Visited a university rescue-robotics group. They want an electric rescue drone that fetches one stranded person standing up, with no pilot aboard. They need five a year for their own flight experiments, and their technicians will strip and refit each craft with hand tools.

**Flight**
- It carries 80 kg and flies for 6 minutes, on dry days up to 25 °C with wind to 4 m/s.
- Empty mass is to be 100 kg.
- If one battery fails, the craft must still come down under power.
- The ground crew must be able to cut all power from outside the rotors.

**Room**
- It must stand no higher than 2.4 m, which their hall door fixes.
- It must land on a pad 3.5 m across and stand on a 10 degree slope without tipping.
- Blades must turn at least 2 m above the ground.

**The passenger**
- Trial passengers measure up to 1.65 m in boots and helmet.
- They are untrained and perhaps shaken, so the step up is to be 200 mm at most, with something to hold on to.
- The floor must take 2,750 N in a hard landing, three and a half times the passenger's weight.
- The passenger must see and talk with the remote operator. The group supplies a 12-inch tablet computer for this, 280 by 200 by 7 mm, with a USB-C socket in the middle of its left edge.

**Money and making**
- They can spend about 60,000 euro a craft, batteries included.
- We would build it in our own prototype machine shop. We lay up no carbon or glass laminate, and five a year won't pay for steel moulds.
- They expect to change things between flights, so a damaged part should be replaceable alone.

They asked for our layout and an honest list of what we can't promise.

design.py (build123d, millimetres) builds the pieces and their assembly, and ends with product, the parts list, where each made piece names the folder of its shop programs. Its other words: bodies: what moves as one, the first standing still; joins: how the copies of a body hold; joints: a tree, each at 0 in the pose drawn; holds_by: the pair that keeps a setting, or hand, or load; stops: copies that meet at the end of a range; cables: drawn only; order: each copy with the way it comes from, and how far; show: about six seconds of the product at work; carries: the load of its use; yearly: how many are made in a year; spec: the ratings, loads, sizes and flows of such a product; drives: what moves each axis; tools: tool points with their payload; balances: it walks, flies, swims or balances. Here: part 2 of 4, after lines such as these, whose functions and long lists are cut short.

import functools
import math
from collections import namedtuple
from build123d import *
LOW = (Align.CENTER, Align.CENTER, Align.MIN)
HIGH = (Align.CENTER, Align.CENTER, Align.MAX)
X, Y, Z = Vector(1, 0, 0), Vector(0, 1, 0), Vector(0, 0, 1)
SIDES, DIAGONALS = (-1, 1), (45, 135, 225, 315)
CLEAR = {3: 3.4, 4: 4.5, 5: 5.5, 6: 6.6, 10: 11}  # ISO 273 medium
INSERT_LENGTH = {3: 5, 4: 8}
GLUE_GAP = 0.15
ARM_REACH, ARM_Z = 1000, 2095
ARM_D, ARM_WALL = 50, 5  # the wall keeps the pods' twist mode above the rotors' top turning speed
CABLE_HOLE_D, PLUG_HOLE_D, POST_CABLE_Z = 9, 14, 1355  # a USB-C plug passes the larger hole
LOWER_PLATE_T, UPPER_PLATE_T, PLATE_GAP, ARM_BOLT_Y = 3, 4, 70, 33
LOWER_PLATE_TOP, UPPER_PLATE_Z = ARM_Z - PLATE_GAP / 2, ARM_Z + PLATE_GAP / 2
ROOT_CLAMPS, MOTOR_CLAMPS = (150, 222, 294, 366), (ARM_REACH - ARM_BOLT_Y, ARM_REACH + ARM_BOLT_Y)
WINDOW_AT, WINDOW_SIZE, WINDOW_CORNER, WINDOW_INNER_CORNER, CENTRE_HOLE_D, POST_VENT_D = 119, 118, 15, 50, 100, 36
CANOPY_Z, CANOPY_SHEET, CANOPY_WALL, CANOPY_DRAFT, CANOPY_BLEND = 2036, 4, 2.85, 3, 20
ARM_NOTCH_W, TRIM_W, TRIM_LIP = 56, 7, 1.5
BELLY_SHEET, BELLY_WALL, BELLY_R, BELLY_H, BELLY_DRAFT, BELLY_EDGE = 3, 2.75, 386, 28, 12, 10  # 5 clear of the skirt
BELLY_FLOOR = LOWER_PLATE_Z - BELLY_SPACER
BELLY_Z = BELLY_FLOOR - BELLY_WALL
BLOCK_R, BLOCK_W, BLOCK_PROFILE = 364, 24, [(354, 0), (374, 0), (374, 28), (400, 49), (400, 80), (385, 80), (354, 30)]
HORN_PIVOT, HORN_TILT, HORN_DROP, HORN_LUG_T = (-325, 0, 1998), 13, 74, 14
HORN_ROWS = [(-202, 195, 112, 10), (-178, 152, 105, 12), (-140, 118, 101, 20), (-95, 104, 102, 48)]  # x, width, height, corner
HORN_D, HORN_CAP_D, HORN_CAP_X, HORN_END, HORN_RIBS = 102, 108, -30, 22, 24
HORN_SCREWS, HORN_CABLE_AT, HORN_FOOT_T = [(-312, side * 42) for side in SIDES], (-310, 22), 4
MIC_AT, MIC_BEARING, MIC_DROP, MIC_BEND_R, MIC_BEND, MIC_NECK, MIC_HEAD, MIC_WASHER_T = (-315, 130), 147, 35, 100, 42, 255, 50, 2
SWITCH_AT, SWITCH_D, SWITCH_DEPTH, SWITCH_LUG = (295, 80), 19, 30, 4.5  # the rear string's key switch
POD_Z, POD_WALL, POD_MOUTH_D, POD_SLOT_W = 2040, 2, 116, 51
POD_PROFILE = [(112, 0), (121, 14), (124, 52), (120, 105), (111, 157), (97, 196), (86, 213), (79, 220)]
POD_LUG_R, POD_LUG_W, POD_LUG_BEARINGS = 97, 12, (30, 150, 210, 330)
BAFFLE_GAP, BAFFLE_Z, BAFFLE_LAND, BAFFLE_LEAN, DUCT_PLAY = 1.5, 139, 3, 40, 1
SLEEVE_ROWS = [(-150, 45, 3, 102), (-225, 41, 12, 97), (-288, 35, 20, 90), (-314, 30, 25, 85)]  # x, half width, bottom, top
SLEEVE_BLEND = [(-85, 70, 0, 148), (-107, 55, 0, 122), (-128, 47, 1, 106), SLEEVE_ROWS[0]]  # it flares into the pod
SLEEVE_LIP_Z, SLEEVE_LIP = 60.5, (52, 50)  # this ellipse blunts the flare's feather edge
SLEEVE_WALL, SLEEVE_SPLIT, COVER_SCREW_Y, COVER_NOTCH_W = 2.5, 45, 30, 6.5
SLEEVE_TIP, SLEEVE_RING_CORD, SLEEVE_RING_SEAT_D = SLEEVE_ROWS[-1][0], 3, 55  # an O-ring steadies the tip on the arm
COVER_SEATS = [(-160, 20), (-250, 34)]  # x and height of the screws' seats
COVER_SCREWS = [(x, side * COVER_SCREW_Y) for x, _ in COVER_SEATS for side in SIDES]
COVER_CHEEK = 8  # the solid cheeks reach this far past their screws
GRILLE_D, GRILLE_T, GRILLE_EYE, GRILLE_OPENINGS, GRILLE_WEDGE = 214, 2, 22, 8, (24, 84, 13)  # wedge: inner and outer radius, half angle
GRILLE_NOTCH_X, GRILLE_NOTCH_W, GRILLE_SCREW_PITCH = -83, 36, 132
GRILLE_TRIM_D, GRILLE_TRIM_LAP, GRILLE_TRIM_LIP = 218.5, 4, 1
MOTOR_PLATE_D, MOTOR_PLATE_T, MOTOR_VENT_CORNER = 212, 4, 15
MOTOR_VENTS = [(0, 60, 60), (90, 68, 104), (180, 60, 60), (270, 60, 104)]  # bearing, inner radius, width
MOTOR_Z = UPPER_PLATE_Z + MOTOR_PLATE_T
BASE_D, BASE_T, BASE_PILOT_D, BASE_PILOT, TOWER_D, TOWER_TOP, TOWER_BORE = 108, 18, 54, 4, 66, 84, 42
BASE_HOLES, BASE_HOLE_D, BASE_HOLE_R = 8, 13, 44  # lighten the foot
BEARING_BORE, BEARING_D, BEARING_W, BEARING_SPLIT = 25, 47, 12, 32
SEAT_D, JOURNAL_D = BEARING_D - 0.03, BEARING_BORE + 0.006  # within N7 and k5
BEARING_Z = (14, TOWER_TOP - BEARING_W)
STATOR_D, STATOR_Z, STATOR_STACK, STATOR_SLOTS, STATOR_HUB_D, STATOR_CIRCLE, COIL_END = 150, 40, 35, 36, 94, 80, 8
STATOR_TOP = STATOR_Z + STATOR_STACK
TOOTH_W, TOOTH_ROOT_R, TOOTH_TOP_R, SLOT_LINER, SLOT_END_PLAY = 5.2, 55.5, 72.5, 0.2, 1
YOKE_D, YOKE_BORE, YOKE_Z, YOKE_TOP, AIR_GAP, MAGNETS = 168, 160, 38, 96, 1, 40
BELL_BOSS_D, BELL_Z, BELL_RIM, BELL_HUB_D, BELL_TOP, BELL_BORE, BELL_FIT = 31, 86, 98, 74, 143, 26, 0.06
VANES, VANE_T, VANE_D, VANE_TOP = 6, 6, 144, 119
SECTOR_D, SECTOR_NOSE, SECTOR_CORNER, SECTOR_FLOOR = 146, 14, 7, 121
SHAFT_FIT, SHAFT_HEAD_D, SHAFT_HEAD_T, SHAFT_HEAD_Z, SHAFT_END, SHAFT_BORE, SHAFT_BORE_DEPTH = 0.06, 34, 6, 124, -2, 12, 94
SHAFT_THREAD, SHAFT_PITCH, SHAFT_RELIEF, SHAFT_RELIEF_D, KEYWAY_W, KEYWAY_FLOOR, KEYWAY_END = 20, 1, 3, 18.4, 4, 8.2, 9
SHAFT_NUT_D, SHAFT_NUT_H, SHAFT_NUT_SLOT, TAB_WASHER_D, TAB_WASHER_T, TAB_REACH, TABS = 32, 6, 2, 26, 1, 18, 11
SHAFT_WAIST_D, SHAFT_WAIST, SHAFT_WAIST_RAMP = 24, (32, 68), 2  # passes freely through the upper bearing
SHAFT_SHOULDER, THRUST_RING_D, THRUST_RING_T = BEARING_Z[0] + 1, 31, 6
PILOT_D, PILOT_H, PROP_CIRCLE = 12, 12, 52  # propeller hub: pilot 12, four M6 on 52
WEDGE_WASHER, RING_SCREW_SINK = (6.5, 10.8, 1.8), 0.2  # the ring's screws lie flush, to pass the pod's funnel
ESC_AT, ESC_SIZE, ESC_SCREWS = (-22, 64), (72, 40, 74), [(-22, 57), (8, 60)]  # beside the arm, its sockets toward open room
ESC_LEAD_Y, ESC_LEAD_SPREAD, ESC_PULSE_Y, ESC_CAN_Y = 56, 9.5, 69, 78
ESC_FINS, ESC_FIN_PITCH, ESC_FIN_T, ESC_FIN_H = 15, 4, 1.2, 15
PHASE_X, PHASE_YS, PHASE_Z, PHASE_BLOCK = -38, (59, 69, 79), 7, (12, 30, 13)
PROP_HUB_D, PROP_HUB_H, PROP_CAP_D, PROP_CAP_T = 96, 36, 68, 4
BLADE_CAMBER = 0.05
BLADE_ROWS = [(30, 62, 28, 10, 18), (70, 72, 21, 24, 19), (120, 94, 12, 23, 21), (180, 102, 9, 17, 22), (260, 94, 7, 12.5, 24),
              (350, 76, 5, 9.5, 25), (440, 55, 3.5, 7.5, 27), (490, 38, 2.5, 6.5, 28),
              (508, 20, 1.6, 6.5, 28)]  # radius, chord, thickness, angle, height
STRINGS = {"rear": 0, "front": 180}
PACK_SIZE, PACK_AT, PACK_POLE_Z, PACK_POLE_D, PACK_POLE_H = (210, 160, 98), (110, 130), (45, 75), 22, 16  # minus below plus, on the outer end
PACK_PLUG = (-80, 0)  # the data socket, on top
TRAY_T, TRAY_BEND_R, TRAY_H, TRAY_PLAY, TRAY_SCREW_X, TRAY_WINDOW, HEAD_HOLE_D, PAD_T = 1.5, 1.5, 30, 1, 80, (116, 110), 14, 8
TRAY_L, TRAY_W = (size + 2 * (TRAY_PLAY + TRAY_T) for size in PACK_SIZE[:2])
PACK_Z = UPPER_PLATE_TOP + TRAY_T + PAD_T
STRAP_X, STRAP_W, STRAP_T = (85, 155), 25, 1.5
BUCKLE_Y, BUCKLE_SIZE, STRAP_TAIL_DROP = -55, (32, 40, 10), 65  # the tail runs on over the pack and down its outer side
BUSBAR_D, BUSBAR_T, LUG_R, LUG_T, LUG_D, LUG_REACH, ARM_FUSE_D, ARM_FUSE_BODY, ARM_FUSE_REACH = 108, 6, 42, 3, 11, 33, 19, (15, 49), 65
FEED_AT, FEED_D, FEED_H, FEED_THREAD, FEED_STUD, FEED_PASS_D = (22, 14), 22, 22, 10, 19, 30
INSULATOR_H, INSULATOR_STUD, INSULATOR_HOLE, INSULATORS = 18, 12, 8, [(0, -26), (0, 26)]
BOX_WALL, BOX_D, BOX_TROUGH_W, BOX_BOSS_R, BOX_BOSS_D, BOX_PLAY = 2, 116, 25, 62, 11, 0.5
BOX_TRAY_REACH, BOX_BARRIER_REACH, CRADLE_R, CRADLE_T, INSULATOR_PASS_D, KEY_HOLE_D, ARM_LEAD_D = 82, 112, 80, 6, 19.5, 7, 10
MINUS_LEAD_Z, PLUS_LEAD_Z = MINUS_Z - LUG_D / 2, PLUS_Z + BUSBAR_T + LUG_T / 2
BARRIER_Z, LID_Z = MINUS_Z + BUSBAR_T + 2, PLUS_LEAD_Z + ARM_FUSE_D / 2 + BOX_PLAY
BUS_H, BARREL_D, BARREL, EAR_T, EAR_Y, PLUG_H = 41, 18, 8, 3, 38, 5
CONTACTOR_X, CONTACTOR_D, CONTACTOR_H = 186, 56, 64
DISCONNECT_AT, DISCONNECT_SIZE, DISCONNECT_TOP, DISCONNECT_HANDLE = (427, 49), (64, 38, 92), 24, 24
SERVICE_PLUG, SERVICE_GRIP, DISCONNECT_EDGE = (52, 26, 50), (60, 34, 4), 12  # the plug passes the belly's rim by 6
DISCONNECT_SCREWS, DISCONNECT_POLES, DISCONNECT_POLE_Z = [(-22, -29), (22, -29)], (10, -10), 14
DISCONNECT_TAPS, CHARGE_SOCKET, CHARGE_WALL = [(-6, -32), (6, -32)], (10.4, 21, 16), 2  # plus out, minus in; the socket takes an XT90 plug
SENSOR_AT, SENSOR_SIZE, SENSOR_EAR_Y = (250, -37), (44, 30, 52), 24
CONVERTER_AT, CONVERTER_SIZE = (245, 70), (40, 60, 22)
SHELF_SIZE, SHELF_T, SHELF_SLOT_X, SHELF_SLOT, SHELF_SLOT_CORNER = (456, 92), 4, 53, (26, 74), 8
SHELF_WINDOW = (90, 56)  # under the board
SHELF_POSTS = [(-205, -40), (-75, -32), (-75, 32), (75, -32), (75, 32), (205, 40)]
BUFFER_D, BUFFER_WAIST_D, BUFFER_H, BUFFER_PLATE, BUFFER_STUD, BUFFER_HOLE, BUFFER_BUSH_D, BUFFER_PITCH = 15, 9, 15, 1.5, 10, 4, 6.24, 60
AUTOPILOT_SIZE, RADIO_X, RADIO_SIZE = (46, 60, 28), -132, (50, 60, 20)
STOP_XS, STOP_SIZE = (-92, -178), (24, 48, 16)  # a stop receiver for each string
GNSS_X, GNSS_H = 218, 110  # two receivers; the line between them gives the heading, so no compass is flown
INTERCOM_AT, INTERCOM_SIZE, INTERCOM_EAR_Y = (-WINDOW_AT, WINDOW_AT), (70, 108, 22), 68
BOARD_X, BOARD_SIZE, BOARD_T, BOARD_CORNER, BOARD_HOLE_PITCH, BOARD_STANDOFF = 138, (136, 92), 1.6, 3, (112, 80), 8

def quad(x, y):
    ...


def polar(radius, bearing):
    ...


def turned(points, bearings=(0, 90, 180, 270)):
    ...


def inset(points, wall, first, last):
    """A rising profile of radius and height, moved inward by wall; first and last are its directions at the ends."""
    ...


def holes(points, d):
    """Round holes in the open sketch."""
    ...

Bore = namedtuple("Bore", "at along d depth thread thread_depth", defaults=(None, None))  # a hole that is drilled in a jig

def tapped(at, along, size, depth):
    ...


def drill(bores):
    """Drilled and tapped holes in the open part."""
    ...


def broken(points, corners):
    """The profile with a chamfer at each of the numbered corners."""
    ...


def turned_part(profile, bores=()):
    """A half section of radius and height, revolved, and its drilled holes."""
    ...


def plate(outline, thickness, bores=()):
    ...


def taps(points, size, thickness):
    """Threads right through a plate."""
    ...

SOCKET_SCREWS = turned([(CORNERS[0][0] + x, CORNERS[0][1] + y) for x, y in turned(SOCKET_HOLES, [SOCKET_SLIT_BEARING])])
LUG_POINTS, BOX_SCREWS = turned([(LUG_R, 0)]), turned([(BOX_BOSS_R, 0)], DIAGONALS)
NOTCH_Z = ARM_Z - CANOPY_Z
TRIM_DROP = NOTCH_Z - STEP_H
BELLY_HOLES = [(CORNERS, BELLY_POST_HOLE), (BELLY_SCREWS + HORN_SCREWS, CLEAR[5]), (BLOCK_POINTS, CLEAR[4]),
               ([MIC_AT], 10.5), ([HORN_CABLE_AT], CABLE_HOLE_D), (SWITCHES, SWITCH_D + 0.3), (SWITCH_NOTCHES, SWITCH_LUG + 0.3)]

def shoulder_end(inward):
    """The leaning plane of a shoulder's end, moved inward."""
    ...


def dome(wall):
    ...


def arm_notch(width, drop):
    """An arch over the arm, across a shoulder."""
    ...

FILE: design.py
def make_edge_trim():
    with BuildPart() as wall:
        add(arm_notch(ARM_NOTCH_W + 2 * TRIM_W, TRIM_DROP + 1))
        split(bisect_by=shoulder_end(-0.05), keep=Keep.BOTTOM)
        split(bisect_by=shoulder_end(CANOPY_WALL + 0.05), keep=Keep.TOP)
        add(arm_notch(ARM_NOTCH_W - 0.1, NOTCH_Z), mode=Mode.SUBTRACT)
    with BuildPart() as trim:
        add(arm_notch(ARM_D + 1 + 2 * TRIM_W, TRIM_DROP))
        split(bisect_by=shoulder_end(-TRIM_LIP), keep=Keep.BOTTOM)
        split(bisect_by=shoulder_end(CANOPY_WALL + TRIM_LIP), keep=Keep.TOP)
        add([arm_notch(ARM_D + 1, NOTCH_Z), wall.part], mode=Mode.SUBTRACT)
    return trim.part


def make_canopy_block():
    """Screwed to the belly first; the canopy is then bedded on it in gap-filling methacrylate, so its insert always meets its hole."""
    with BuildPart() as room:
        with Locations(Pos(0, 0, CANOPY_Z - BELLY_FLOOR) * Rot(0, 0, 90)):
            add(dome(CANOPY_WALL + GLUE_GAP))
        Box(2 * BELLY_R, BLOCK_W, 2 * BELLY_H)
    with BuildPart() as block:
        with BuildSketch(Plane.XZ):
            Polygon(*BLOCK_PROFILE, align=None)
        extrude(amount=BLOCK_W / 2, both=True)
        add(room.part, mode=Mode.INTERSECT)
        drill([Bore((BLOCK_R, 0, 0), Z, 5, INSERT_LENGTH[4] + 2)])
    return block.part


def belly_body(wall, depth):
    """The dish, bottom up as it is formed, moved inward by wall."""
    with BuildPart() as body:
        with BuildSketch(Plane.XY.offset(-wall)):
            Circle(BELLY_R - wall * math.tan(math.radians(45 - BELLY_DRAFT / 2)))
        extrude(amount=wall - depth, taper=-BELLY_DRAFT)
        fillet(body.faces().sort_by(Axis.Z)[-1].edges(), BELLY_EDGE - wall)
    return body.part


def make_belly():
    with BuildPart() as belly:
        add(belly_body(0, BELLY_H))
        add(belly_body(BELLY_WALL, BELLY_H + 1), mode=Mode.SUBTRACT)
        for points, d in BELLY_HOLES:
            with Locations(*((x, -y) for x, y in points)):
                Hole(d / 2, 2 * BELLY_WALL)
    return belly.part


# ---------------------------------------------------------------- Pods

POD_ARM_Z, POD_LUG_Z = ARM_Z - POD_Z, MOTOR_Z - POD_Z
POD_LUGS = [polar(POD_LUG_R, bearing) for bearing in POD_LUG_BEARINGS]
GRILLE_SCREWS = quad(GRILLE_SCREW_PITCH / 2, GRILLE_SCREW_PITCH / 2)
MOTOR_BOLTS = quad(ARM_BOLT_Y, ARM_BOLT_Y)
FIN_ROOT, FIN_SPAN = ESC_AT[1] + ESC_SIZE[1] / 2, (ESC_FINS - 1) * ESC_FIN_PITCH + ESC_FIN_T
FIN_X = ESC_AT[0] + (ESC_SIZE[0] - FIN_SPAN) / 2


@functools.cache
def pod_body(wall):
    """The pod as a solid, moved inward by wall; a negative wall grows it."""
    points = inset(POD_PROFILE, wall, (0.6, 1), (-1, 1))
    with BuildPart() as body:
        with BuildSketch(Plane.XZ):
            with BuildLine():
                Spline(*points)
                Polyline(points[-1], (0, points[-1][1]), (0, -1), (points[0][0], -1), points[0])
            make_face()
        revolve(axis=Axis.Z)
        if not wall:
            split(bisect_by=Plane.XY)
    return body.part


@functools.cache
def sleeve_body(wall):
    with BuildPart() as body:
        for rows in (SLEEVE_BLEND, SLEEVE_ROWS):
            for x, half, bottom, top in rows:
                past = {SLEEVE_BLEND[0][0]: wall, SLEEVE_TIP: -wall / 5}.get(x, 0)  # the room runs out at both ends
                with BuildSketch(Plane.YZ.offset(x + past)):
                    with Locations((0, (bottom + top) / 2)):
                        Ellipse(half - wall, (top - bottom) / 2 - wall + 0.01)
            loft()
    return body.part


def pod_baffle():
    """The funnel, and under it the duct, whose open side the controller closes."""
    bore, reach = YOKE_D / 2 + BAFFLE_GAP, 40
    lip, rise = BAFFLE_Z + BAFFLE_LAND, reach / math.tan(math.radians(BAFFLE_LEAN))
    esc_top, mouth = POD_LUG_Z - MOTOR_PLATE_T, FIN_ROOT + ESC_FIN_H + DUCT_PLAY
    width, inner = FIN_SPAN + 2 * DUCT_PLAY, FIN_ROOT + 2 * DUCT_PLAY
    above = turned_part([(0, lip), (bore, lip), (bore + reach, lip + rise), (bore + reach, 2 * lip), (0, 2 * lip)])
    with BuildPart() as sill:  # blunts the edge where the duct opens
        add(above)
        split(bisect_by=Plane((0, inner + POD_WALL / 4, 0), z_dir=Y))
        extrude(sill.faces().sort_by(Axis.Y)[0], amount=POD_WALL, dir=Y)
        with Locations((FIN_X, inner, 0)):
            Box(width, 2 * POD_WALL, 2 * lip, align=LOW, mode=Mode.INTERSECT)
    with BuildPart() as baffle:
        with BuildSketch(Plane.XY.offset(esc_top - ESC_SIZE[2])):
            with Locations((FIN_X, inner)):
                Rectangle(width + 2 * POD_WALL, mouth + POD_WALL - inner, align=(Align.CENTER, Align.MIN))
        extrude(amount=lip + rise)
        add(above, mode=Mode.SUBTRACT)
        add(turned_part([(bore, BAFFLE_Z), (bore + reach, BAFFLE_Z + rise), (bore + reach, lip + rise), (bore, lip)]))
        add(sill.part, mode=Mode.SUBTRACT)
        for start, top in ((inner + POD_WALL, lip + rise), (FIN_ROOT, esc_top + DUCT_PLAY)):
            with Locations((FIN_X, start, 0)):
                Box(width, mouth - start, top, align=(Align.CENTER, Align.MIN, Align.MIN), mode=Mode.SUBTRACT)
    return baffle.part


def make_pod_shell():
    with BuildPart() as lug:
        inner = POD_LUG_R - POD_LUG_W / 2
        with BuildSketch(Plane.XZ):
            Polygon((inner, POD_LUG_Z), (inner + 40, POD_LUG_Z), (inner + 40, POD_LUG_Z + 50), (inner, POD_LUG_Z + 10), align=None)
        extrude(amount=POD_LUG_W / 2, both=True)
    with BuildPart() as room:
        add(pod_body(POD_WALL))
        with Locations(*(Rot(0, 0, bearing) for bearing in POD_LUG_BEARINGS)):
            add(lug.part, mode=Mode.SUBTRACT)
        add(pod_baffle(), mode=Mode.SUBTRACT)
    with BuildPart() as pod:
        add(pod_body(0))
        add(room.part, mode=Mode.SUBTRACT)
        Hole(POD_MOUTH_D / 2)  # cooling air enters round the hub
        with BuildSketch(Plane.YZ):
            SlotOverall(2 * POD_ARM_Z + POD_SLOT_W, POD_SLOT_W, rotation=90)
        extrude(amount=SLEEVE_TIP, mode=Mode.SUBTRACT)
        drill(Bore((x, y, POD_LUG_Z), Z, 5, INSERT_LENGTH[4] + 1) for x, y in POD_LUGS)
    return pod.part


@functools.cache
def sleeve_shell():
    """The whole fairing of the arm: a thin skin, with solid cheeks at the screws."""
    length, ((root, _), (tip, _)) = -3 * SLEEVE_TIP, COVER_SEATS
    with BuildSketch() as hollow:
        Rectangle(length, POD_SLOT_W)
        with Locations(((root + tip) / 2, 0)):
            Rectangle(root - tip - 2 * COVER_CHEEK, length)
    with BuildPart() as room:
        add(sleeve_body(SLEEVE_WALL))
        extrude(hollow.sketch, amount=length, both=True, mode=Mode.INTERSECT)
        split(bisect_by=Plane.YZ.offset(SLEEVE_TIP + SLEEVE_RING_CORD))  # leaves a round seat for the ring
    with BuildPart() as pod:
        add(pod_body(-GLUE_GAP))
        Cylinder(POD_PROFILE[1][0] + 1.5, SLEEVE_SPLIT, align=LOW)  # squares the cover's edge under the pod's bulge
        Box(length, POD_SLOT_W - 3, 2 * SLEEVE_SPLIT - 2, mode=Mode.SUBTRACT)  # the cover's tongue runs on into the grille
    with BuildPart() as shell:
        add(sleeve_body(0))
        add(room.part, mode=Mode.SUBTRACT)
        add(pod.part, mode=Mode.SUBTRACT)
        with Locations(Plane((SLEEVE_TIP, 0, POD_ARM_Z), z_dir=X)):
            Cylinder(SLEEVE_RING_SEAT_D / 2, 2 * SLEEVE_RING_CORD + 2, mode=Mode.SUBTRACT)
    return shell.part


def make_pod_sleeve():
    with BuildPart() as sleeve:
        add(sleeve_shell())
        split(bisect_by=Plane.XY.offset(SLEEVE_SPLIT))
        with BuildSketch(Plane.YZ):
            with Locations((0, SLEEVE_LIP_Z)):
                Ellipse(*SLEEVE_LIP)
        extrude(amount=SLEEVE_TIP - 1, mode=Mode.INTERSECT)
        drill(Bore((x, y, SLEEVE_SPLIT), Z, 4, INSERT_LENGTH[3] + 1) for x, y in COVER_SCREWS)
    return sleeve.part


def make_sleeve_cover():
    with BuildPart() as cover:
        add(sleeve_shell())
        split(bisect_by=Plane.XY.offset(SLEEVE_SPLIT), keep=Keep.BOTTOM)
        for x, seat in COVER_SEATS:
            with BuildSketch(Plane.XY.offset(seat)):
                with Locations(*((x, side * (COVER_SCREW_Y + 5)) for side in SIDES)):
                    SlotCenterToCenter(10, COVER_NOTCH_W, rotation=90)
            extrude(amount=-seat, mode=Mode.SUBTRACT)
        drill(Bore((x, y, 0), Z, CLEAR[3], SLEEVE_SPLIT) for x, y in COVER_SCREWS)
    return cover.part


def make_pod_grille():
    inner, outer, half = GRILLE_WEDGE
    with BuildSketch() as wedge:
        Polygon(polar(inner, -half), polar(outer, -half), polar(outer, half), polar(inner, half), align=None)
        fillet(wedge.vertices(), 4)
    with BuildSketch() as outline:
        Circle(GRILLE_D / 2)
        with PolarLocations(0, GRILLE_OPENINGS, start_angle=180 / GRILLE_OPENINGS):
            add(wedge.sketch, mode=Mode.SUBTRACT)
        with Locations((GRILLE_NOTCH_X, 0)):
            RectangleRounded(GRILLE_D / 2, GRILLE_NOTCH_W, 4, align=(Align.MAX, Align.CENTER), mode=Mode.SUBTRACT)
        holes([(0, 0)], GRILLE_EYE)
        holes(GRILLE_SCREWS, CLEAR[5])
    return plate(outline.sketch, GRILLE_T)


def make_grille_trim():
    r = GRILLE_D / 2
    with BuildPart() as trim:
        add(turned_part([(r - GRILLE_TRIM_LAP, -GRILLE_TRIM_LIP), (GRILLE_TRIM_D / 2, -GRILLE_TRIM_LIP), (GRILLE_TRIM_D / 2, GRILLE_T),
                         (r + 0.05, GRILLE_T), (r + 0.05, 0), (r - GRILLE_TRIM_LAP, 0)]))
        with Locations((-r, 0, 0)):
            Box(r, GRILLE_NOTCH_W + 4, 4 * GRILLE_T, mode=Mode.SUBTRACT)
    return trim.part


def make_motor_plate():
    """Four lobes carry pod and grille; the cooling air passes between them."""
    with BuildSketch() as outline:
        Circle(MOTOR_PLATE_D / 2)
        for bearing, inner, width in MOTOR_VENTS:
            with Locations(polar(inner + MOTOR_PLATE_D / 4, bearing)):
                RectangleRounded(MOTOR_PLATE_D / 2, width, MOTOR_VENT_CORNER, rotation=bearing, mode=Mode.SUBTRACT)
        with Locations((PHASE_X + PLUG_H + 2, PHASE_YS[1])):  # the controller's phase sockets pass here
            RectangleRounded(PHASE_BLOCK[0] + PLUG_H + 4, PHASE_BLOCK[1] + 4, 3, align=(Align.MAX, Align.CENTER), mode=Mode.SUBTRACT)
        holes([(0, 0)], BASE_PILOT_D + 0.3)
        holes(MOTOR_BOLTS, CLEAR[6])
        holes(GRILLE_SCREWS, CLEAR[5])
        holes(POD_LUGS + ESC_SCREWS, CLEAR[4])
    return plate(outline.sketch, MOTOR_PLATE_T)


# ---------------------------------------------------------------- Motors and propellers

STATOR_SCREWS, PROP_SCREWS = turned([(STATOR_CIRCLE / 2, 0)]), turned([(PROP_CIRCLE / 2, 0)], DIAGONALS)
SHAFT_HEAD_TOP, RING_SCREW_Z = SHAFT_HEAD_Z + SHAFT_HEAD_T, (BELL_Z + YOKE_TOP) / 2
SECTORS = [k * 360 / VANES for k in range(VANES)]  # bearings; a screw of the magnet ring stands in the middle of each
BASE_PROFILE = broken([(SEAT_D / 2, -BASE_PILOT), (BASE_PILOT_D / 2, -BASE_PILOT), (BASE_PILOT_D / 2, 0), (BASE_D / 2, 0), (BASE_D / 2, BASE_T),
                       (TOWER_D / 2, BASE_T), (TOWER_D / 2, TOWER_TOP), (SEAT_D / 2, TOWER_TOP), (SEAT_D / 2, BEARING_Z[1]),
                       (TOWER_BORE / 2, BEARING_Z[1]),
                       (TOWER_BORE / 2, BEARING_Z[0] + BEARING_W), (SEAT_D / 2, BEARING_Z[0] + BEARING_W)], (0, 1, 3, 4, 6, 7))
BASE_BORES = [*(tapped((x, y, 0), Z, size, BASE_T + 2) for size, points in ((6, MOTOR_BOLTS), (5, STATOR_SCREWS)) for x, y in points),
              *(Bore((*polar(BASE_HOLE_R, 360 * (k + 0.5) / BASE_HOLES), 0), Z, BASE_HOLE_D, BASE_T + 3) for k in range(BASE_HOLES))]
BELL_PROFILE = broken([(BELL_BORE / 2, TOWER_TOP), (BELL_BOSS_D / 2, TOWER_TOP), (BELL_BOSS_D / 2, BELL_Z), ((YOKE_BORE + BELL_FIT) / 2, BELL_Z),
                       ((YOKE_BORE + BELL_FIT) / 2, YOKE_TOP), (YOKE_D / 2, YOKE_TOP), (YOKE_D / 2, BELL_RIM), (VANE_D / 2, BELL_RIM),
                       (VANE_D / 2, VANE_TOP), (BELL_HUB_D / 2, VANE_TOP), (BELL_HUB_D / 2, BELL_TOP), (SHAFT_HEAD_D / 2 + 0.5, BELL_TOP),
                       (SHAFT_HEAD_D / 2 + 0.5, SHAFT_HEAD_Z), (BELL_BORE / 2, SHAFT_HEAD_Z)], (3, 10, 11, 13))
BELL_BORES = [*(tapped((*polar((YOKE_BORE + BELL_FIT) / 2, bearing), RING_SCREW_Z), -X.rotate(Axis.Z, bearing), 4, 9) for bearing in SECTORS),
              *(tapped((x, y, BELL_TOP), -Z, 6, 13) for x, y in PROP_SCREWS)]
SHAFT_PROFILE = broken([(SHAFT_BORE / 2, SHAFT_END), (SHAFT_THREAD / 2, SHAFT_END), (SHAFT_THREAD / 2, SHAFT_SHOULDER - SHAFT_RELIEF),
                        (SHAFT_RELIEF_D / 2, SHAFT_SHOULDER - SHAFT_RELIEF), (SHAFT_RELIEF_D / 2, SHAFT_SHOULDER),
                        (JOURNAL_D / 2, SHAFT_SHOULDER), (JOURNAL_D / 2, SHAFT_WAIST[0] - SHAFT_WAIST_RAMP), (SHAFT_WAIST_D / 2, SHAFT_WAIST[0]),
                        (SHAFT_WAIST_D / 2, SHAFT_WAIST[1]), (JOURNAL_D / 2, SHAFT_WAIST[1] + SHAFT_WAIST_RAMP), (JOURNAL_D / 2, TOWER_TOP + 1),
                        ((BELL_BORE + SHAFT_FIT) / 2, TOWER_TOP + 3), ((BELL_BORE + SHAFT_FIT) / 2, SHAFT_HEAD_Z), (SHAFT_HEAD_D / 2, SHAFT_HEAD_Z),
                        (SHAFT_HEAD_D / 2, SHAFT_HEAD_TOP), (PILOT_D / 2 - 0.025, SHAFT_HEAD_TOP), (PILOT_D / 2 - 0.025, BELL_TOP + PILOT_H),
                        (0, BELL_TOP + PILOT_H), (0, SHAFT_END + SHAFT_BORE_DEPTH), (SHAFT_BORE / 2, SHAFT_END + SHAFT_BORE_DEPTH)], (0, 1, 5, 16))
THRUST_RING_PROFILE = broken([(SHAFT_THREAD / 2 + 0.25, 0), (THRUST_RING_D / 2, 0), (THRUST_RING_D / 2, THRUST_RING_T),
                              (SHAFT_THREAD / 2 + 0.25, THRUST_RING_T)], (2,))
SPACER_BORE, SPACER_LENGTH = BEARING_BORE + 0.2, BEARING_Z[1] - BEARING_Z[0] - BEARING_W
SPACER_PROFILE = [(SPACER_BORE / 2, 0), (THRUST_RING_D / 2, 0), (THRUST_RING_D / 2, SPACER_LENGTH), (SPACER_BORE / 2, SPACER_LENGTH)]
CAP_PROFILE = broken([(PILOT_D / 2, 0), (PROP_CAP_D / 2, 0), (PROP_CAP_D / 2, PROP_CAP_T), (PILOT_D / 2, PROP_CAP_T)], (2,))
CAP_BORES = [Bore((x, y, PROP_CAP_T), -Z, CLEAR[6], PROP_CAP_T + 3) for x, y in PROP_SCREWS]


def make_motor_base():
    return turned_part(BASE_PROFILE, BASE_BORES)


def bell_sector():
    """The opening between two vanes, about +x."""
    half = 180 / VANES
    apex = Vector(VANE_T / 2 / math.sin(math.radians(half)), 0)
    with BuildSketch() as sector:
        Polygon(apex, *(apex + Vector(polar(SECTOR_D, side * half)) for side in SIDES), align=None)
        Circle(SECTOR_D / 2, mode=Mode.INTERSECT)
        fillet(sector.vertices().sort_by(Axis.X)[0], SECTOR_NOSE)
        fillet(sector.vertices().sort_by(Axis.Y)[0:1] + sector.vertices().sort_by(Axis.Y)[-1:], SECTOR_CORNER)
    return sector.sketch


def make_rotor_bell():
    with BuildPart() as bell:
        add(turned_part(BELL_PROFILE))
        with BuildSketch(Plane.XY.offset(BELL_Z)):
            with PolarLocations(0, VANES):
                add(bell_sector())
        extrude(amount=SECTOR_FLOOR - BELL_Z, mode=Mode.SUBTRACT)
        drill(BELL_BORES)
    return bell.part


def make_rotor_shaft():
    with BuildPart() as shaft:
        add(turned_part(SHAFT_PROFILE))
        with BuildSketch(Plane.YZ.offset(KEYWAY_FLOOR)):
            SlotCenterPoint((0, SHAFT_END), (0, KEYWAY_END), KEYWAY_W)
        extrude(amount=KEYWAY_W, mode=Mode.SUBTRACT)
    return shaft.part

def make_shaft_nut():
    """Bears on z = 0, with the narrower of its faces."""
    r = SHAFT_NUT_D / 2
    with BuildPart() as nut:
        add(turned_part([(SHAFT_THREAD / 2, 0), (TAB_WASHER_D / 2, 0), (r, 1.5), (r, SHAFT_NUT_H), (SHAFT_THREAD / 2, SHAFT_NUT_H)]))
        with PolarLocations(r, 4):
            Box(2 * SHAFT_NUT_SLOT, KEYWAY_W, SHAFT_NUT_H, align=LOW, mode=Mode.SUBTRACT)
    return nut.part


def make_tab_washer():
    """The tab on +x is bent into the nut's slot; the others are drawn flat"""
    tab, fold = KEYWAY_W - 0.2, SHAFT_NUT_D / 2 - SHAFT_NUT_SLOT + 0.1
    with BuildPart() as washer:
        with BuildSketch():
            Circle(TAB_WASHER_D / 2)
            for k in range(TABS):
                Rectangle(TAB_REACH if k else fold + TAB_WASHER_T, tab, rotation=360 * k / TABS, align=(Align.MIN, Align.CENTER))
            Circle(SHAFT_THREAD / 2 + 0.05, mode=Mode.SUBTRACT)
            with Locations((KEYWAY_FLOOR + 0.3, 0)):
                Rectangle(3, tab, align=(Align.MIN, Align.CENTER))
        extrude(amount=TAB_WASHER_T)
        with Locations((fold, 0, 0)):
            Box(TAB_WASHER_T, tab, TAB_REACH - fold + TAB_WASHER_T, align=(Align.MIN, Align.CENTER, Align.MIN))
    return washer.part


def make_thrust_ring():
    return turned_part(THRUST_RING_PROFILE)


def make_bearing_spacer():
    """Between the inner rings; ground to its own base's shoulders within 0.03, a quarter of the bearings' end play, so the nut loads no ball."""
    return turned_part(SPACER_PROFILE)


def make_propeller_cap():
    return turned_part(CAP_PROFILE, CAP_BORES)


def stator_slot(liner=0, end_play=0):
    """Corners of the slot on +x, between the flanks of two teeth."""
    lean = math.pi / STATOR_SLOTS
    flank = [(x, x * math.tan(lean) - (TOOTH_W / 2 + liner) / math.cos(lean)) for x in (TOOTH_ROOT_R + end_play, TOOTH_TOP_R - end_play)]
    return [*((x, -y) for x, y in flank), *reversed(flank)]


@functools.cache
def make_stator_core():
    with BuildPart() as core:
        with BuildSketch(Plane.XY.offset(STATOR_Z)):
            Circle(STATOR_D / 2)
            with PolarLocations(0, STATOR_SLOTS):
                Polygon(*stator_slot(), align=None, mode=Mode.SUBTRACT)
            with PolarLocations(STATOR_D / 2, STATOR_SLOTS):
                Rectangle(6, 2, mode=Mode.SUBTRACT)
        extrude(amount=STATOR_STACK)
        with Locations((0, 0, BASE_T)):
            Cylinder(STATOR_HUB_D / 2, STATOR_Z - BASE_T, align=LOW)
        Hole(TOWER_D / 2 + 0.025)
        with Locations(*STATOR_SCREWS):
            Hole(CLEAR[5] / 2)
    return core.part


def make_stator_winding():
    with BuildPart() as winding:
        for z in (STATOR_Z - COIL_END, STATOR_TOP):  # the coils' end turns, one over each tooth
            with BuildSketch(Plane.XY.offset(z)):
                Circle(STATOR_D / 2 - 3)
                Circle(STATOR_D / 2 - 19, mode=Mode.SUBTRACT)
                with PolarLocations(STATOR_D / 2 - 11, STATOR_SLOTS):
                    Rectangle(20, 1, mode=Mode.SUBTRACT)
            extrude(amount=COIL_END)
        with BuildSketch(Plane.XY.offset(STATOR_Z)):
            with PolarLocations(0, STATOR_SLOTS):
                Polygon(*stator_slot(SLOT_LINER, SLOT_END_PLAY), align=None)
            with PolarLocations(STATOR_D / 2 - 9, STATOR_SLOTS):  # air passes between the two coils in a slot
                Rectangle(16, 1, mode=Mode.SUBTRACT)
        extrude(amount=STATOR_STACK)
    return winding.part


def make_magnet_ring():
    inner = STATOR_D / 2 + AIR_GAP
    with BuildPart() as ring:
        with BuildSketch(Plane.XY.offset(YOKE_Z)):
            Circle(YOKE_D / 2)
            Circle(YOKE_BORE / 2, mode=Mode.SUBTRACT)
        extrude(amount=YOKE_TOP - YOKE_Z)
        with BuildSketch(Plane.XY.offset(STATOR_Z)):
            with PolarLocations(inner, MAGNETS):
                Rectangle(YOKE_BORE / 2 - inner + 1, 10, align=(Align.MIN, Align.CENTER))
        extrude(amount=STATOR_STACK)
        with Locations(*(Rot(0, 0, bearing) * Plane((YOKE_D / 2, 0, RING_SCREW_Z), z_dir=X).location for bearing in SECTORS)):
            CounterSinkHole(CLEAR[4] / 2, SUNK_HEAD * 4 / 2 + RING_SCREW_SINK, 6, 90)
    return ring.part


def aerofoil(chord, thickness):
    """A cambered section with its leading edge toward +x."""
    def skin(s, side):
        half = 5 * thickness * (0.2969 * math.sqrt(s) - 0.126 * s - 0.3516 * s ** 2 + 0.2843 * s ** 3 - 0.1015 * s ** 4) + 0.3 * s
        return (0.42 - s) * chord, 4 * BLADE_CAMBER * chord * (s * (1 - s) - 0.2) + side * half
    stations = (1, 0.75, 0.5, 0.28, 0.12, 0.03)
    points = [*(skin(s, 1) for s in stations), skin(0, 0), *(skin(s, -1) for s in reversed(stations))]
    with BuildSketch() as section:
        with BuildLine():
            Spline(*points)
            Line(points[-1], points[0])
        make_face()
    return section.sketch


@functools.cache
def make_propeller_ccw():
    with BuildPart() as blade:
        for radius, chord, thickness, angle, height in BLADE_ROWS:
            with BuildSketch(Plane.YZ.offset(radius)):
                with Locations((0, height)):
                    add(aerofoil(chord, thickness), rotation=angle)
        loft()
    with BuildPart() as propeller:
        Cylinder(PROP_HUB_D / 2, PROP_HUB_H, align=LOW)
        fillet(propeller.edges().filter_by(GeomType.CIRCLE), 8)
        with PolarLocations(0, 2):
            add(blade.part)
        Hole(PILOT_D / 2)
        with Locations(*PROP_SCREWS):
            Hole(CLEAR[6] / 2)
    return propeller.part


def make_propeller_cw():
    with BuildPart() as propeller:
        add(make_propeller_ccw().mirror(Plane.XZ))
    return propeller.part


def make_speed_controller():
    """Hangs from the motor plate; z = 0 is the plate's underside. Its leads plug into its end, the phases into a block above the plate."""
    (x, y), (long, thick, tall), level = ESC_AT, ESC_SIZE, ARM_Z - UPPER_PLATE_Z
    with BuildPart() as case:
        with Locations((x, y, 0)):
            Box(long, thick, tall, align=HIGH)
        with Locations((FIN_X, FIN_ROOT, 0)), GridLocations(ESC_FIN_PITCH, 0, ESC_FINS, 1):
            Box(ESC_FIN_T, ESC_FIN_H, tall, align=(Align.CENTER, Align.MIN, Align.MAX))
        with Locations((PHASE_X, PHASE_YS[1], 0)):
            Box(*PHASE_BLOCK[:2], MOTOR_PLATE_T + PHASE_BLOCK[2], align=(Align.MAX, Align.CENTER, Align.MIN))
        mouths = [((PHASE_X, phase, MOTOR_PLATE_T + PHASE_Z), 9) for phase in PHASE_YS]
        mouths += [((x + long / 2, signal, level), 7) for signal in (ESC_PULSE_Y, ESC_CAN_Y)]
        for point, d in mouths + [((x + long / 2, ESC_LEAD_Y, level + side * ESC_LEAD_SPREAD), LUG_D) for side in SIDES]:
            with Locations(Plane(point, z_dir=X)):
                Cylinder(d / 2, PLUG_H, align=LOW)
        drill(Bore((*point, 0), -Z, 4, 10) for point in ESC_SCREWS)
    return case.part


# ---------------------------------------------------------------- Horn and microphone

def horn_flare(wall):
    with BuildPart() as flare:
        for x, width, height, corner in HORN_ROWS:
            with BuildSketch(Plane.YZ.offset(x)):
                with Locations((0, -HORN_DROP)):
                    RectangleRounded(width - 2 * wall, height - 2 * wall, corner - wall)
        loft()
    return flare.part


def make_horn():
    """A re-entrant horn; the origin is its pivot."""
    mouth, throat = HORN_ROWS[0][0], HORN_ROWS[-1][0]
    along = lambda x: Plane((x, 0, -HORN_DROP), x_dir=Y, z_dir=X)
    with BuildPart() as horn:
        with BuildSketch(along(HORN_CAP_X)):
            Circle(HORN_CAP_D / 2)
        extrude(amount=HORN_END - HORN_CAP_X)
        fillet(horn.faces().sort_by(Axis.X)[-1].edges(), 10)
        with BuildSketch(along(HORN_CAP_X + 8)):
            with PolarLocations(HORN_CAP_D / 2 + 1, HORN_RIBS, start_angle=180 / HORN_RIBS):
                Circle(3.5)
        extrude(amount=HORN_END - HORN_CAP_X, mode=Mode.SUBTRACT)
        with BuildSketch(along(throat)):
            Circle(HORN_D / 2 - 0.5)
        extrude(amount=HORN_CAP_X - throat)
        add(horn_flare(0))
        add(horn_flare(3), mode=Mode.SUBTRACT)
        with BuildSketch(along(mouth)):  # rim
            RectangleRounded(HORN_ROWS[0][1] + 4, HORN_ROWS[0][2] + 4, HORN_ROWS[0][3] + 2)
            RectangleRounded(HORN_ROWS[0][1] - 6, HORN_ROWS[0][2] - 6, HORN_ROWS[0][3] - 3, mode=Mode.SUBTRACT)
        extrude(amount=-4)
        with Locations(along(throat)):  # the folded sound path round the reflector
            Cylinder(HORN_D / 2 - 5, 55, align=LOW, mode=Mode.SUBTRACT)
        with Locations(along(mouth + 18)):
            Cone(20, 30, throat + 55 - mouth - 18, align=LOW)
        fillet(horn.faces().filter_by(Plane.YZ).filter_by(lambda f: abs(f.center().X - mouth - 18) < 0.01).edges(), 8)
        with BuildSketch(Plane.XZ):
            Circle(11)
            Polygon((-11, 0), (-22, -30), (14, -30), (11, 0), align=None)
            Circle(CLEAR[6] / 2, mode=Mode.SUBTRACT)
        extrude(amount=HORN_LUG_T / 2, both=True)
    return horn.part


def make_horn_foot():
    """The origin is the pivot."""
    px, _, pz = HORN_PIVOT
    top = BELLY_Z - pz
    with BuildPart() as foot:
        with BuildSketch(Plane.XY.offset(top)):
            with Locations((14, 0)):
                RectangleRounded(66, 108, 8)
            holes([(x - px, y) for x, y in HORN_SCREWS], CLEAR[5])
            holes([(HORN_CABLE_AT[0] - px, HORN_CABLE_AT[1])], CABLE_HOLE_D)
        extrude(amount=-HORN_FOOT_T)
        for side in SIDES:
            with BuildSketch(Plane.XZ.offset(side * HORN_LUG_T / 2)):
                Circle(12)
                Polygon((-12, 0), (12, 0), (17, top), (-17, top), align=None)
                Circle(CLEAR[6] / 2, mode=Mode.SUBTRACT)
            extrude(amount=side * 4)
    return foot.part


def make_microphone():
    """Hangs from z = 0; its neck bends toward +x."""
    way = -Z.rotate(Axis.Y, -MIC_BEND)
    end = Vector(MIC_BEND_R, 0, -MIC_DROP) - X.rotate(Axis.Y, -MIC_BEND) * MIC_BEND_R + way * MIC_NECK
    with BuildPart() as microphone:
        with BuildLine(Plane.XZ):
            Line((0, -10), (0, -MIC_DROP))
            bend = CenterArc((MIC_BEND_R, -MIC_DROP), MIC_BEND_R, 180, MIC_BEND)
            PolarLine(bend @ 1, MIC_NECK, MIC_BEND - 90)
        with BuildSketch(Plane.XY.offset(-10)):
            Circle(2.5)
        sweep()
        with Locations(Plane(end - way, z_dir=way)):
            Cylinder(7, MIC_HEAD, align=LOW)
        fillet(microphone.edges().filter_by(GeomType.CIRCLE).filter_by(lambda e: abs(e.radius - 7) < 0.01), 4)
        add(turned_part([(2.5, 12), (2.5, 0), (0, 0), (0, -28), (7, -28), (7, -10), (35, -3), (35, 0), (5, 0), (5, 12)]))
    return microphone.part


# ---------------------------------------------------------------- Supply and avionics

BUSBAR_BORES = taps(LUG_POINTS, 6, BUSBAR_T)
BUFFERS = quad(BUFFER_PITCH / 2, BUFFER_PITCH / 2)
BOARD_HOLES = quad(BOARD_HOLE_PITCH[0] / 2, BOARD_HOLE_PITCH[1] / 2)
BOARD_POSTS = [(BOARD_X + x, y) for x, y in BOARD_HOLES]
AVIONICS_SCREWS = [(x, side * EAR_Y) for x in (-GNSS_X, RADIO_X, GNSS_X, *STOP_XS) for side in SIDES]
SHELF_BORES = taps(BUFFERS + AVIONICS_SCREWS, 4, SHELF_T) + taps(BOARD_POSTS, 3, SHELF_T)
TRAY_FLAT = [size - 2 * (TRAY_T + TRAY_BEND_R) for size in (TRAY_L, TRAY_W)]  # the floor between the bends
TRAY_HOLES = [(side * TRAY_SCREW_X, 0) for side in SIDES]
HEADS_UNDER_TRAY = [(x - PACK_AT[0], side * (y - PACK_AT[1])) for x, y in ((ARM_BOLT_Y, ROOT_CLAMPS[0]), SOCKET_SCREWS[7]) for side in SIDES]
FEEDS = turned([FEED_AT], STRINGS.values())  # on the plus busbar; the minus busbar is the same piece, turned over
MINUS_FEEDS = [(x, -y) for x, y in FEEDS]


def tray_openings(screw_d):
    """A window for air, and room for screws and for the heads in the plate below."""
    with BuildSketch() as openings:
        RectangleRounded(*TRAY_WINDOW, WINDOW_CORNER)
        for points, d in ((TRAY_HOLES, screw_d), (HEADS_UNDER_TRAY, HEAD_HOLE_D)):
            with Locations(*points):
                Circle(d / 2)
    return openings.sketch


def make_battery_tray():
    with BuildPart() as tray:
        for plane, width, length in ((Plane.YZ, TRAY_W, TRAY_FLAT[0]), (Plane.XZ, TRAY_L, TRAY_FLAT[1])):
            with BuildSketch(plane):
                RectangleRounded(width, 2 * TRAY_H, TRAY_BEND_R + TRAY_T, align=(Align.CENTER, Align.MIN))
                with Locations((0, TRAY_H)):
                    RectangleRounded(width - 2 * TRAY_T, 2 * (TRAY_H - TRAY_T), TRAY_BEND_R, mode=Mode.SUBTRACT)
                Rectangle(width, 2 * TRAY_H, mode=Mode.INTERSECT)
            extrude(amount=length / 2, both=True)
        extrude(tray_openings(CLEAR[4]), amount=TRAY_T, mode=Mode.SUBTRACT)
    return tray.part


def make_battery_pad():
    with BuildSketch() as outline:
        RectangleRounded(PACK_SIZE[0] - 6, PACK_SIZE[1] - 6, 5)
        add(tray_openings(HEAD_HOLE_D), mode=Mode.SUBTRACT)
    return plate(outline.sketch, PAD_T)


def make_battery_pack():
    with BuildPart() as pack:
        Box(*PACK_SIZE, align=LOW)
        fillet(pack.edges().filter_by(Axis.Z), 10)
        with Locations(*(Plane((PACK_SIZE[0] / 2, 0, z), z_dir=X) for z in PACK_POLE_Z)):  # keyed, locking plugs
            Cylinder(PACK_POLE_D / 2, PACK_POLE_H, align=LOW)
        sockets([PACK_PLUG], PACK_SIZE[2])
    return pack.part


def make_battery_strap():
    """Round pack, tray and upper plate; z = 0 is the plate's underside. Its way round the buckle's bars is not drawn"""
    rim, top = UPPER_PLATE_T + TRAY_H, PACK_Z + PACK_SIZE[2] - UPPER_PLATE_Z
    half = [(TRAY_W / 2, 0), (TRAY_W / 2, rim), (PACK_SIZE[1] / 2, top)]
    with BuildSketch() as inside:
        Polygon(*half, *((-y, z) for y, z in reversed(half)), align=None)
    skins = [offset(inside.sketch, grown) for grown in (STRAP_T, STRAP_T + 0.2, 2 * STRAP_T + 0.2)]
    start = BUCKLE_Y + BUCKLE_SIZE[1] / 2
    with BuildPart() as strap:
        with BuildSketch(Plane.YZ):
            add(skins[2])
            add(skins[1], mode=Mode.SUBTRACT)
            with Locations((start, top - STRAP_TAIL_DROP)):
                Rectangle(TRAY_W, top, align=Align.MIN, mode=Mode.INTERSECT)
            with Locations((start, top)):
                Rectangle(STRAP_T, 2 * STRAP_T, align=Align.MIN)
            add(skins[0])
            add(inside.sketch, mode=Mode.SUBTRACT)
        extrude(amount=STRAP_W / 2, both=True)
    return strap.part


def make_strap_buckle():
    """Its sprung cam is drawn in one with its frame"""
    wide, long, tall = BUCKLE_SIZE
    with BuildPart() as buckle:
        Box(wide, long, tall, align=LOW)
        fillet(buckle.edges().filter_by(Axis.X).group_by(Axis.Z)[-1], tall / 2)
        with Locations((0, 0, 2)):
            Box(STRAP_W + 1, long, tall, align=LOW, mode=Mode.SUBTRACT)
        with Locations((0, long / 4, tall / 2 + 1)):
            Cylinder(3.5, STRAP_W + 1, rotation=(0, 90, 0))
            Box(STRAP_W, 0.6 * long, 3, align=(Align.CENTER, Align.MAX, Align.MIN))
    return buckle.part


def busbar_outline():
    with BuildSketch() as outline:
        Circle(BUSBAR_D / 2)
        holes(INSULATORS, CLEAR[6])
        holes(FEEDS, CLEAR[FEED_THREAD])
        holes(MINUS_FEEDS, FEED_PASS_D)  # the other pole's feeds pass here
    return outline.sketch


def make_busbar():
    return plate(busbar_outline(), BUSBAR_T, BUSBAR_BORES)


def box_room(reach, wall):
    """The plan of the busbars' box, moved inward by wall: a round, and a trough toward each arm."""
    with BuildSketch() as room:
        Circle(BOX_D / 2 - wall)
        for turn in (0, 90):
            RectangleRounded(2 * (reach - wall), BOX_TROUGH_W - 2 * wall, BOX_WALL + 1 - wall, rotation=turn)
    return room.sketch


def box_outline(reach):
    with BuildSketch() as outline:
        add(box_room(reach, 0))
        with Locations(*BOX_SCREWS):
            Circle(BOX_BOSS_D / 2)
        holes(BOX_SCREWS, CLEAR[5])
    return outline.sketch


def box_storey(reach, floor, top, lead_z):
    """An open tray from floor to top, with a notch for each arm's lead."""
    with BuildPart() as storey:
        extrude(box_outline(reach), amount=top - floor)
        with BuildSketch(Plane.XY.offset(BOX_WALL)):
            add(box_room(reach, BOX_WALL))
        extrude(amount=top - floor, mode=Mode.SUBTRACT)
        for plane in (Plane.YZ, Plane.XZ):
            with BuildSketch(plane):
                SlotCenterPoint((0, top - floor), (0, lead_z - floor), ARM_LEAD_D + 2 * BOX_PLAY)
            extrude(amount=reach, both=True, mode=Mode.SUBTRACT)
        with Locations(*INSULATORS):
            Hole(INSULATOR_PASS_D / 2)
    return storey.part


def make_busbar_tray():
    with BuildPart() as tray:
        add(box_storey(BOX_TRAY_REACH, LOWER_PLATE_TOP, BARRIER_Z, MINUS_LEAD_Z))
        with Locations(*LUG_POINTS):
            Hole(KEY_HOLE_D / 2)
    return tray.part


def make_busbar_barrier():
    """Parts the poles, bears each fuse in a cradle, and sheathes the minus feeds where they pass the plus busbar."""
    level, bore = PLUS_LEAD_Z - BARRIER_Z, FEED_D + 2 * BOX_PLAY
    with BuildPart() as cradle:
        with BuildSketch(Plane.YZ):
            Rectangle(BOX_TROUGH_W - BOX_WALL, level - ARM_FUSE_D / 4, align=(Align.CENTER, Align.MIN))
            holes([(0, level)], ARM_FUSE_D + 0.1)
        extrude(amount=CRADLE_T / 2, both=True)
    with BuildPart() as barrier:
        add(box_storey(BOX_BARRIER_REACH, BARRIER_Z, LID_Z, PLUS_LEAD_Z))
        with PolarLocations(CRADLE_R, 4):
            add(cradle.part)
        with Locations(*MINUS_FEEDS):
            Cylinder(bore / 2 + BOX_WALL, LID_Z - BARRIER_Z, align=LOW)
            Hole(bore / 2)
    return barrier.part


def make_busbar_lid():
    """A key passes to each plus lug's screw, whose head shuts the hole."""
    with BuildSketch() as outline:
        add(box_outline(BOX_BARRIER_REACH))
        holes(FEEDS + MINUS_FEEDS, FEED_D + 2 * BOX_PLAY)
        holes(LUG_POINTS, KEY_HOLE_D)
    return plate(outline.sketch, BOX_WALL)


def make_avionics_shelf():
    return plate(shelf_outline(), SHELF_T, SHELF_BORES)


def shelf_outline():
    with BuildSketch() as outline:
        RectangleRounded(*SHELF_SIZE, 6)
        holes(SHELF_POSTS, CLEAR[5])
        with Locations((SHELF_SLOT_X, 0), (-SHELF_SLOT_X, 0)):
            RectangleRounded(*SHELF_SLOT, SHELF_SLOT_CORNER, mode=Mode.SUBTRACT)
        with Locations((BOARD_X, 0)):
            RectangleRounded(*SHELF_WINDOW, SHELF_SLOT_CORNER, mode=Mode.SUBTRACT)
    return outline.sketch


def make_shelf_bush():
    skin = 1.2
    with BuildPart() as bush:
        for grown, amount in ((0, -SHELF_T - skin), (skin, skin)):  # neck and flange
            with BuildSketch():
                RectangleRounded(*(size + 2 * grown for size in SHELF_SLOT), SHELF_SLOT_CORNER + grown)
                RectangleRounded(*(size - 2 * skin for size in SHELF_SLOT), SHELF_SLOT_CORNER - skin, mode=Mode.SUBTRACT)
            extrude(amount=amount)
    return bush.part


def make_safety_board():
    with BuildSketch() as outline:
        RectangleRounded(*BOARD_SIZE, BOARD_CORNER)
        holes(BOARD_HOLES, 3.2)
    return plate(outline.sketch, BOARD_T)


def ears(reach=EAR_Y):
    """Adds two mounting ears for M4 to the open part."""
    with BuildPart() as strip:
        with BuildSketch():
            SlotOverall(2 * reach + 14, 14, rotation=90)
            holes([(0, side * reach) for side in SIDES], CLEAR[4])
        extrude(amount=EAR_T)
    add(strip.part)


def sockets(points, z, d=8):
    """Upright plug sockets on the open part."""
    with Locations(*((x, y, z) for x, y in points)):
        Cylinder(d / 2, PLUG_H, align=LOW)


def cased_unit(size, plugs=(), reach=EAR_Y):
    with BuildPart() as unit:
        Box(*size, align=LOW)
        fillet(unit.edges().filter_by(Axis.Z), 4)
        ears(reach)
        if plugs:
            sockets(plugs, size[2])
    return unit.part


def barrels(points, way):
    """Terminals for the main leads, on the open part."""
    with Locations(*(Plane(Vector(point) - way * 2, z_dir=way) for point in points)):
        Cylinder(BARREL_D / 2, BARREL + 2, align=LOW)


CONTACTOR_PLUG, SENSOR_PLUGS, CONVERTER_PLUGS = (0, -14), [(-14, 0), (0, 0), (14, 0)], [(-10, -18), (10, -18), (10, 0)]
RADIO_PLUGS, STOP_PLUG = [(14, y) for y in (-18, 0, 18)], (0, -12)
AUTOPILOT_PLUGS = {"rear sensor": (14, -21), "rear autopilot": (14, -7), "rear GNSS": (14, 7), "front autopilot": (14, 21),
                   "radio": (0, -21), "front GNSS": (0, 7), "front sensor": (0, 21),
                   "left pulse": (-14, -21), "front pulse": (-14, -7), "rear pulse": (-14, 7), "right pulse": (-14, 21)}


def make_contactor():
    with BuildPart() as contactor:
        Cylinder(CONTACTOR_D / 2, CONTACTOR_H, align=LOW)
        ears()
        for side in SIDES:
            barrels([(side * CONTACTOR_D / 2, 0, BUS_H)], X * side)
        sockets([CONTACTOR_PLUG], CONTACTOR_H)
    return contactor.part


def make_service_disconnect():
    """z = 0 is the underside of its flange."""
    long, wide, tall = DISCONNECT_SIZE
    with BuildPart() as disconnect:
        with Locations((0, 0, DISCONNECT_TOP)):
            Box(long, wide, tall, align=HIGH)
        fillet(disconnect.edges().filter_by(Axis.X).group_by(Axis.Z)[-1].sort_by(Axis.Y)[-1], DISCONNECT_EDGE)
        with BuildSketch():
            with Locations((0, -wide / 2)):
                RectangleRounded(long, wide, 4)
            holes(DISCONNECT_SCREWS, CLEAR[4])
        extrude(amount=EAR_T)
        with Locations((0, 0, DISCONNECT_TOP - tall)):
            Box(*(size + 0.4 for size in SERVICE_PLUG), align=LOW, mode=Mode.SUBTRACT)
        barrels([(-long / 2, y, DISCONNECT_POLE_Z) for y in DISCONNECT_POLES], -X)
        sockets(DISCONNECT_TAPS, EAR_T)
        with Locations(((long + CHARGE_SOCKET[0]) / 2 + CHARGE_WALL, 0, DISCONNECT_TOP - tall)):
            Box(*(size + 2 * CHARGE_WALL for size in CHARGE_SOCKET), align=LOW)
            Box(*CHARGE_SOCKET, align=LOW, mode=Mode.SUBTRACT)
    return disconnect.part


def make_service_plug():
    """Holds the fuse, and latches in the disconnect; z = 0 is that one's underside. Contacts and latch are not drawn"""
    with BuildPart() as plug:
        with BuildSketch(Plane.XZ):  # handle
            RectangleRounded(SERVICE_PLUG[0], 2 * DISCONNECT_HANDLE, 10)
            RectangleRounded(SERVICE_PLUG[0] - 10, 2 * DISCONNECT_HANDLE - 10, 5, mode=Mode.SUBTRACT)
        extrude(amount=5, both=True)
        Box(*SERVICE_PLUG, align=LOW)
        Box(*SERVICE_GRIP, align=HIGH)
    return plug.part


def make_current_sensor():
    with BuildPart() as sensor:
        add(cased_unit(SENSOR_SIZE, SENSOR_PLUGS, SENSOR_EAR_Y))
        for side in SIDES:
            barrels([(side * SENSOR_SIZE[0] / 2, 0, BUS_H)], X * side)
    return sensor.part


def make_converter():
    return cased_unit(CONVERTER_SIZE, CONVERTER_PLUGS)


def make_intercom():
    with BuildPart() as intercom:
        add(cased_unit(INTERCOM_SIZE, reach=INTERCOM_EAR_Y))
        with Locations(*(Plane((side * INTERCOM_SIZE[0] / 2, y, INTERCOM_SIZE[2] / 2), z_dir=X * side) for side in SIDES for y in (-20, 20))):
            Cylinder(4, PLUG_H, align=LOW)
    return intercom.part


def make_radio():
    with BuildPart() as radio:
        add(cased_unit(RADIO_SIZE, RADIO_PLUGS))
        with Locations(*((-14, side * 20, RADIO_SIZE[2]) for side in SIDES)):  # aerials
            Cone(5, 3, 110, align=LOW)
    return radio.part


def make_stop_receiver():
    with BuildPart() as receiver:
        add(cased_unit(STOP_SIZE, [STOP_PLUG]))
        with Locations((0, -STOP_PLUG[1], STOP_SIZE[2])):  # aerial
            Cone(4, 3, 50, align=LOW)
    return receiver.part


def make_autopilot():
    with BuildPart() as autopilot:
        with BuildSketch():
            RectangleRounded(BUFFER_PITCH + 16, BUFFER_PITCH + 16, 8)
            holes(BUFFERS, CLEAR[4])
        extrude(amount=EAR_T)
        Box(*AUTOPILOT_SIZE, align=LOW)
        sockets(AUTOPILOT_PLUGS.values(), AUTOPILOT_SIZE[2])
    return autopilot.part


def make_gnss_receiver():
    with BuildPart() as receiver:
        add(turned_part([(0, 0), (10, 0), (10, 12), (4, 16), (4, GNSS_H - 18), (32, GNSS_H - 18), (32, GNSS_H - 6), (24, GNSS_H), (0, GNSS_H)]))
        ears()
    return receiver.part


def palm():
    """The flat end of a lug, on the open part."""
    with BuildSketch() as outline:
        with Locations((5, 0)):
            RectangleRounded(24, 14, 4)
        holes([(0, 0)], 6.4)
    extrude(outline.sketch, amount=LUG_T)


def make_cable_lug():
    with BuildPart() as lug:
        palm()
        with Locations(Plane((LUG_REACH, 0, LUG_D / 2), z_dir=-X)):
            Cylinder(LUG_D / 2, 20, align=LOW)
    return lug.part


def make_arm_fuse():
    """A lug with the fuse between its palm and its barrel."""
    start, end = ARM_FUSE_BODY
    with BuildPart() as fuse:
        palm()
        with Locations(Plane((start, 0, LUG_T / 2), z_dir=X)):
            Cylinder(ARM_FUSE_D / 2, end - start, align=LOW)
            Cylinder(LUG_D / 2, ARM_FUSE_REACH - start, align=LOW)
    return fuse.part


def make_feed_terminal():
    return turned_part([(0, -FEED_STUD), (FEED_THREAD / 2, -FEED_STUD), (FEED_THREAD / 2, 0), (FEED_D / 2, 0), (FEED_D / 2, FEED_H), (0, FEED_H)])


def make_insulator():
    """A hexagon post with a stud M6 below and a tapped hole above."""
    with BuildPart() as post:
        with BuildSketch():
            RegularPolygon(8, 6, major_radius=False)
        extrude(amount=INSULATOR_H)
        Cylinder(3, INSULATOR_STUD, align=HIGH)
        drill([Bore((0, 0, INSULATOR_H), -Z, 6, INSULATOR_HOLE)])
    return post.part


def make_key_switch():
    """The panel's face is z = 0. The key is out, as in flight; the lock's barrel is drawn in one with the body"""
    r = SWITCH_D / 2
    with BuildPart() as switch:
        add(turned_part([(0, -SWITCH_DEPTH), (r - 1, -SWITCH_DEPTH), (r - 1, -12), (r, -12), (r, 0), (r + 3, 0), (r + 3, 2), (r + 1, 4), (0, 4)]))
        with Locations((r, 0, 0)):  # a lug keeps it from turning
            Cylinder(SWITCH_LUG / 2, BELLY_WALL - 0.5, align=HIGH)
        Box(8, 2, 20, mode=Mode.SUBTRACT)
    return switch.part


# ---------------------------------------------------------------- Standard parts

CAP_HEADS = {3: (5.5, 2.5), 4: (7, 3), 5: (8.5, 4), 6: (10, 5)}  # ISO 4762: diameter, key
BUTTON_HEADS = {3: (5.7, 1.65, 2), 4: (7.6, 2.2, 2.5), 5: (9.5, 2.75, 3), 6: (10.5, 3.3, 4)}  # ISO 7380: diameter, height, key
LOCKNUTS = {5: (8, 4.7, 6.2), 6: (10, 5.2, 7)}  # ISO 7040: across flats, hexagon, overall
SUNK_HEAD = 2.24  # ISO 10642: diameter of the head, by that of the thread


def hex_key(z, key, depth):
    with BuildSketch(Plane.XY.offset(z)) as socket:
        RegularPolygon(key / 2, 6, major_radius=False)
    extrude(socket.sketch, amount=-depth, mode=Mode.SUBTRACT)


def make_cap_screw(size, length):
    head, key = CAP_HEADS[size]
    with BuildPart() as screw:
        Cylinder(head / 2, size, align=LOW)
        Cylinder(size / 2, length, align=HIGH)
        hex_key(size, key, size / 2)
    return screw.part


def make_button_screw(size, length):
    head, height, key = BUTTON_HEADS[size]
    with BuildPart() as screw:
        with BuildSketch(Plane.XZ):
            with BuildLine():
                Polyline((0.65 * key, height), (0, height), (0, -length), (size / 2, -length), (size / 2, 0), (head / 2, 0),
                         (head / 2, 0.15 * height))
                RadiusArc((head / 2, 0.15 * height), (0.65 * key, height), -0.6 * head)
            make_face()
        revolve(axis=Axis.Z)
        hex_key(height, key, 0.6 * height)
    return screw.part


def make_sunk_screw(size, length):
    head = SUNK_HEAD * size
    with BuildPart() as screw:
        add(turned_part([(0, -length), (size / 2, -length), (size / 2, (size - head) / 2), (head / 2, 0), (0, 0)]))
        hex_key(0, BUTTON_HEADS[size][2], 0.45 * size)
    return screw.part


def make_nut(size, across, height, overall=0):
    with BuildPart() as nut:
        with BuildSketch():
            RegularPolygon(across / 2, 6, major_radius=False)
        extrude(amount=height)
        if overall:
            Cylinder(0.47 * across, overall, align=LOW)
        Hole(size / 2)
    return nut.part


def make_locknut(size):
    return make_nut(size, *LOCKNUTS[size])


def make_ring(bore, outside, width, z=0):
    return turned_part([(bore / 2, z), (outside / 2, z), (outside / 2, z + width), (bore / 2, z + width)])


def make_insert(size):
    return make_ring(size, size + 1, INSERT_LENGTH[size], -INSERT_LENGTH[size])


def make_cable_bush(hole, bore, length):
    return turned_part([(bore / 2, -length), (hole / 2, -length), (hole / 2, 0), (hole / 2 + 1.5, 0), (hole / 2 + 1.5, 1.5), (bore / 2, 1.5)])


def make_clinch_nut():
    return turned_part([(2.5, -0.9), (3.2, -0.9), (3.2, 0), (4.35, 0), (4.35, 2), (2.5, 2)])
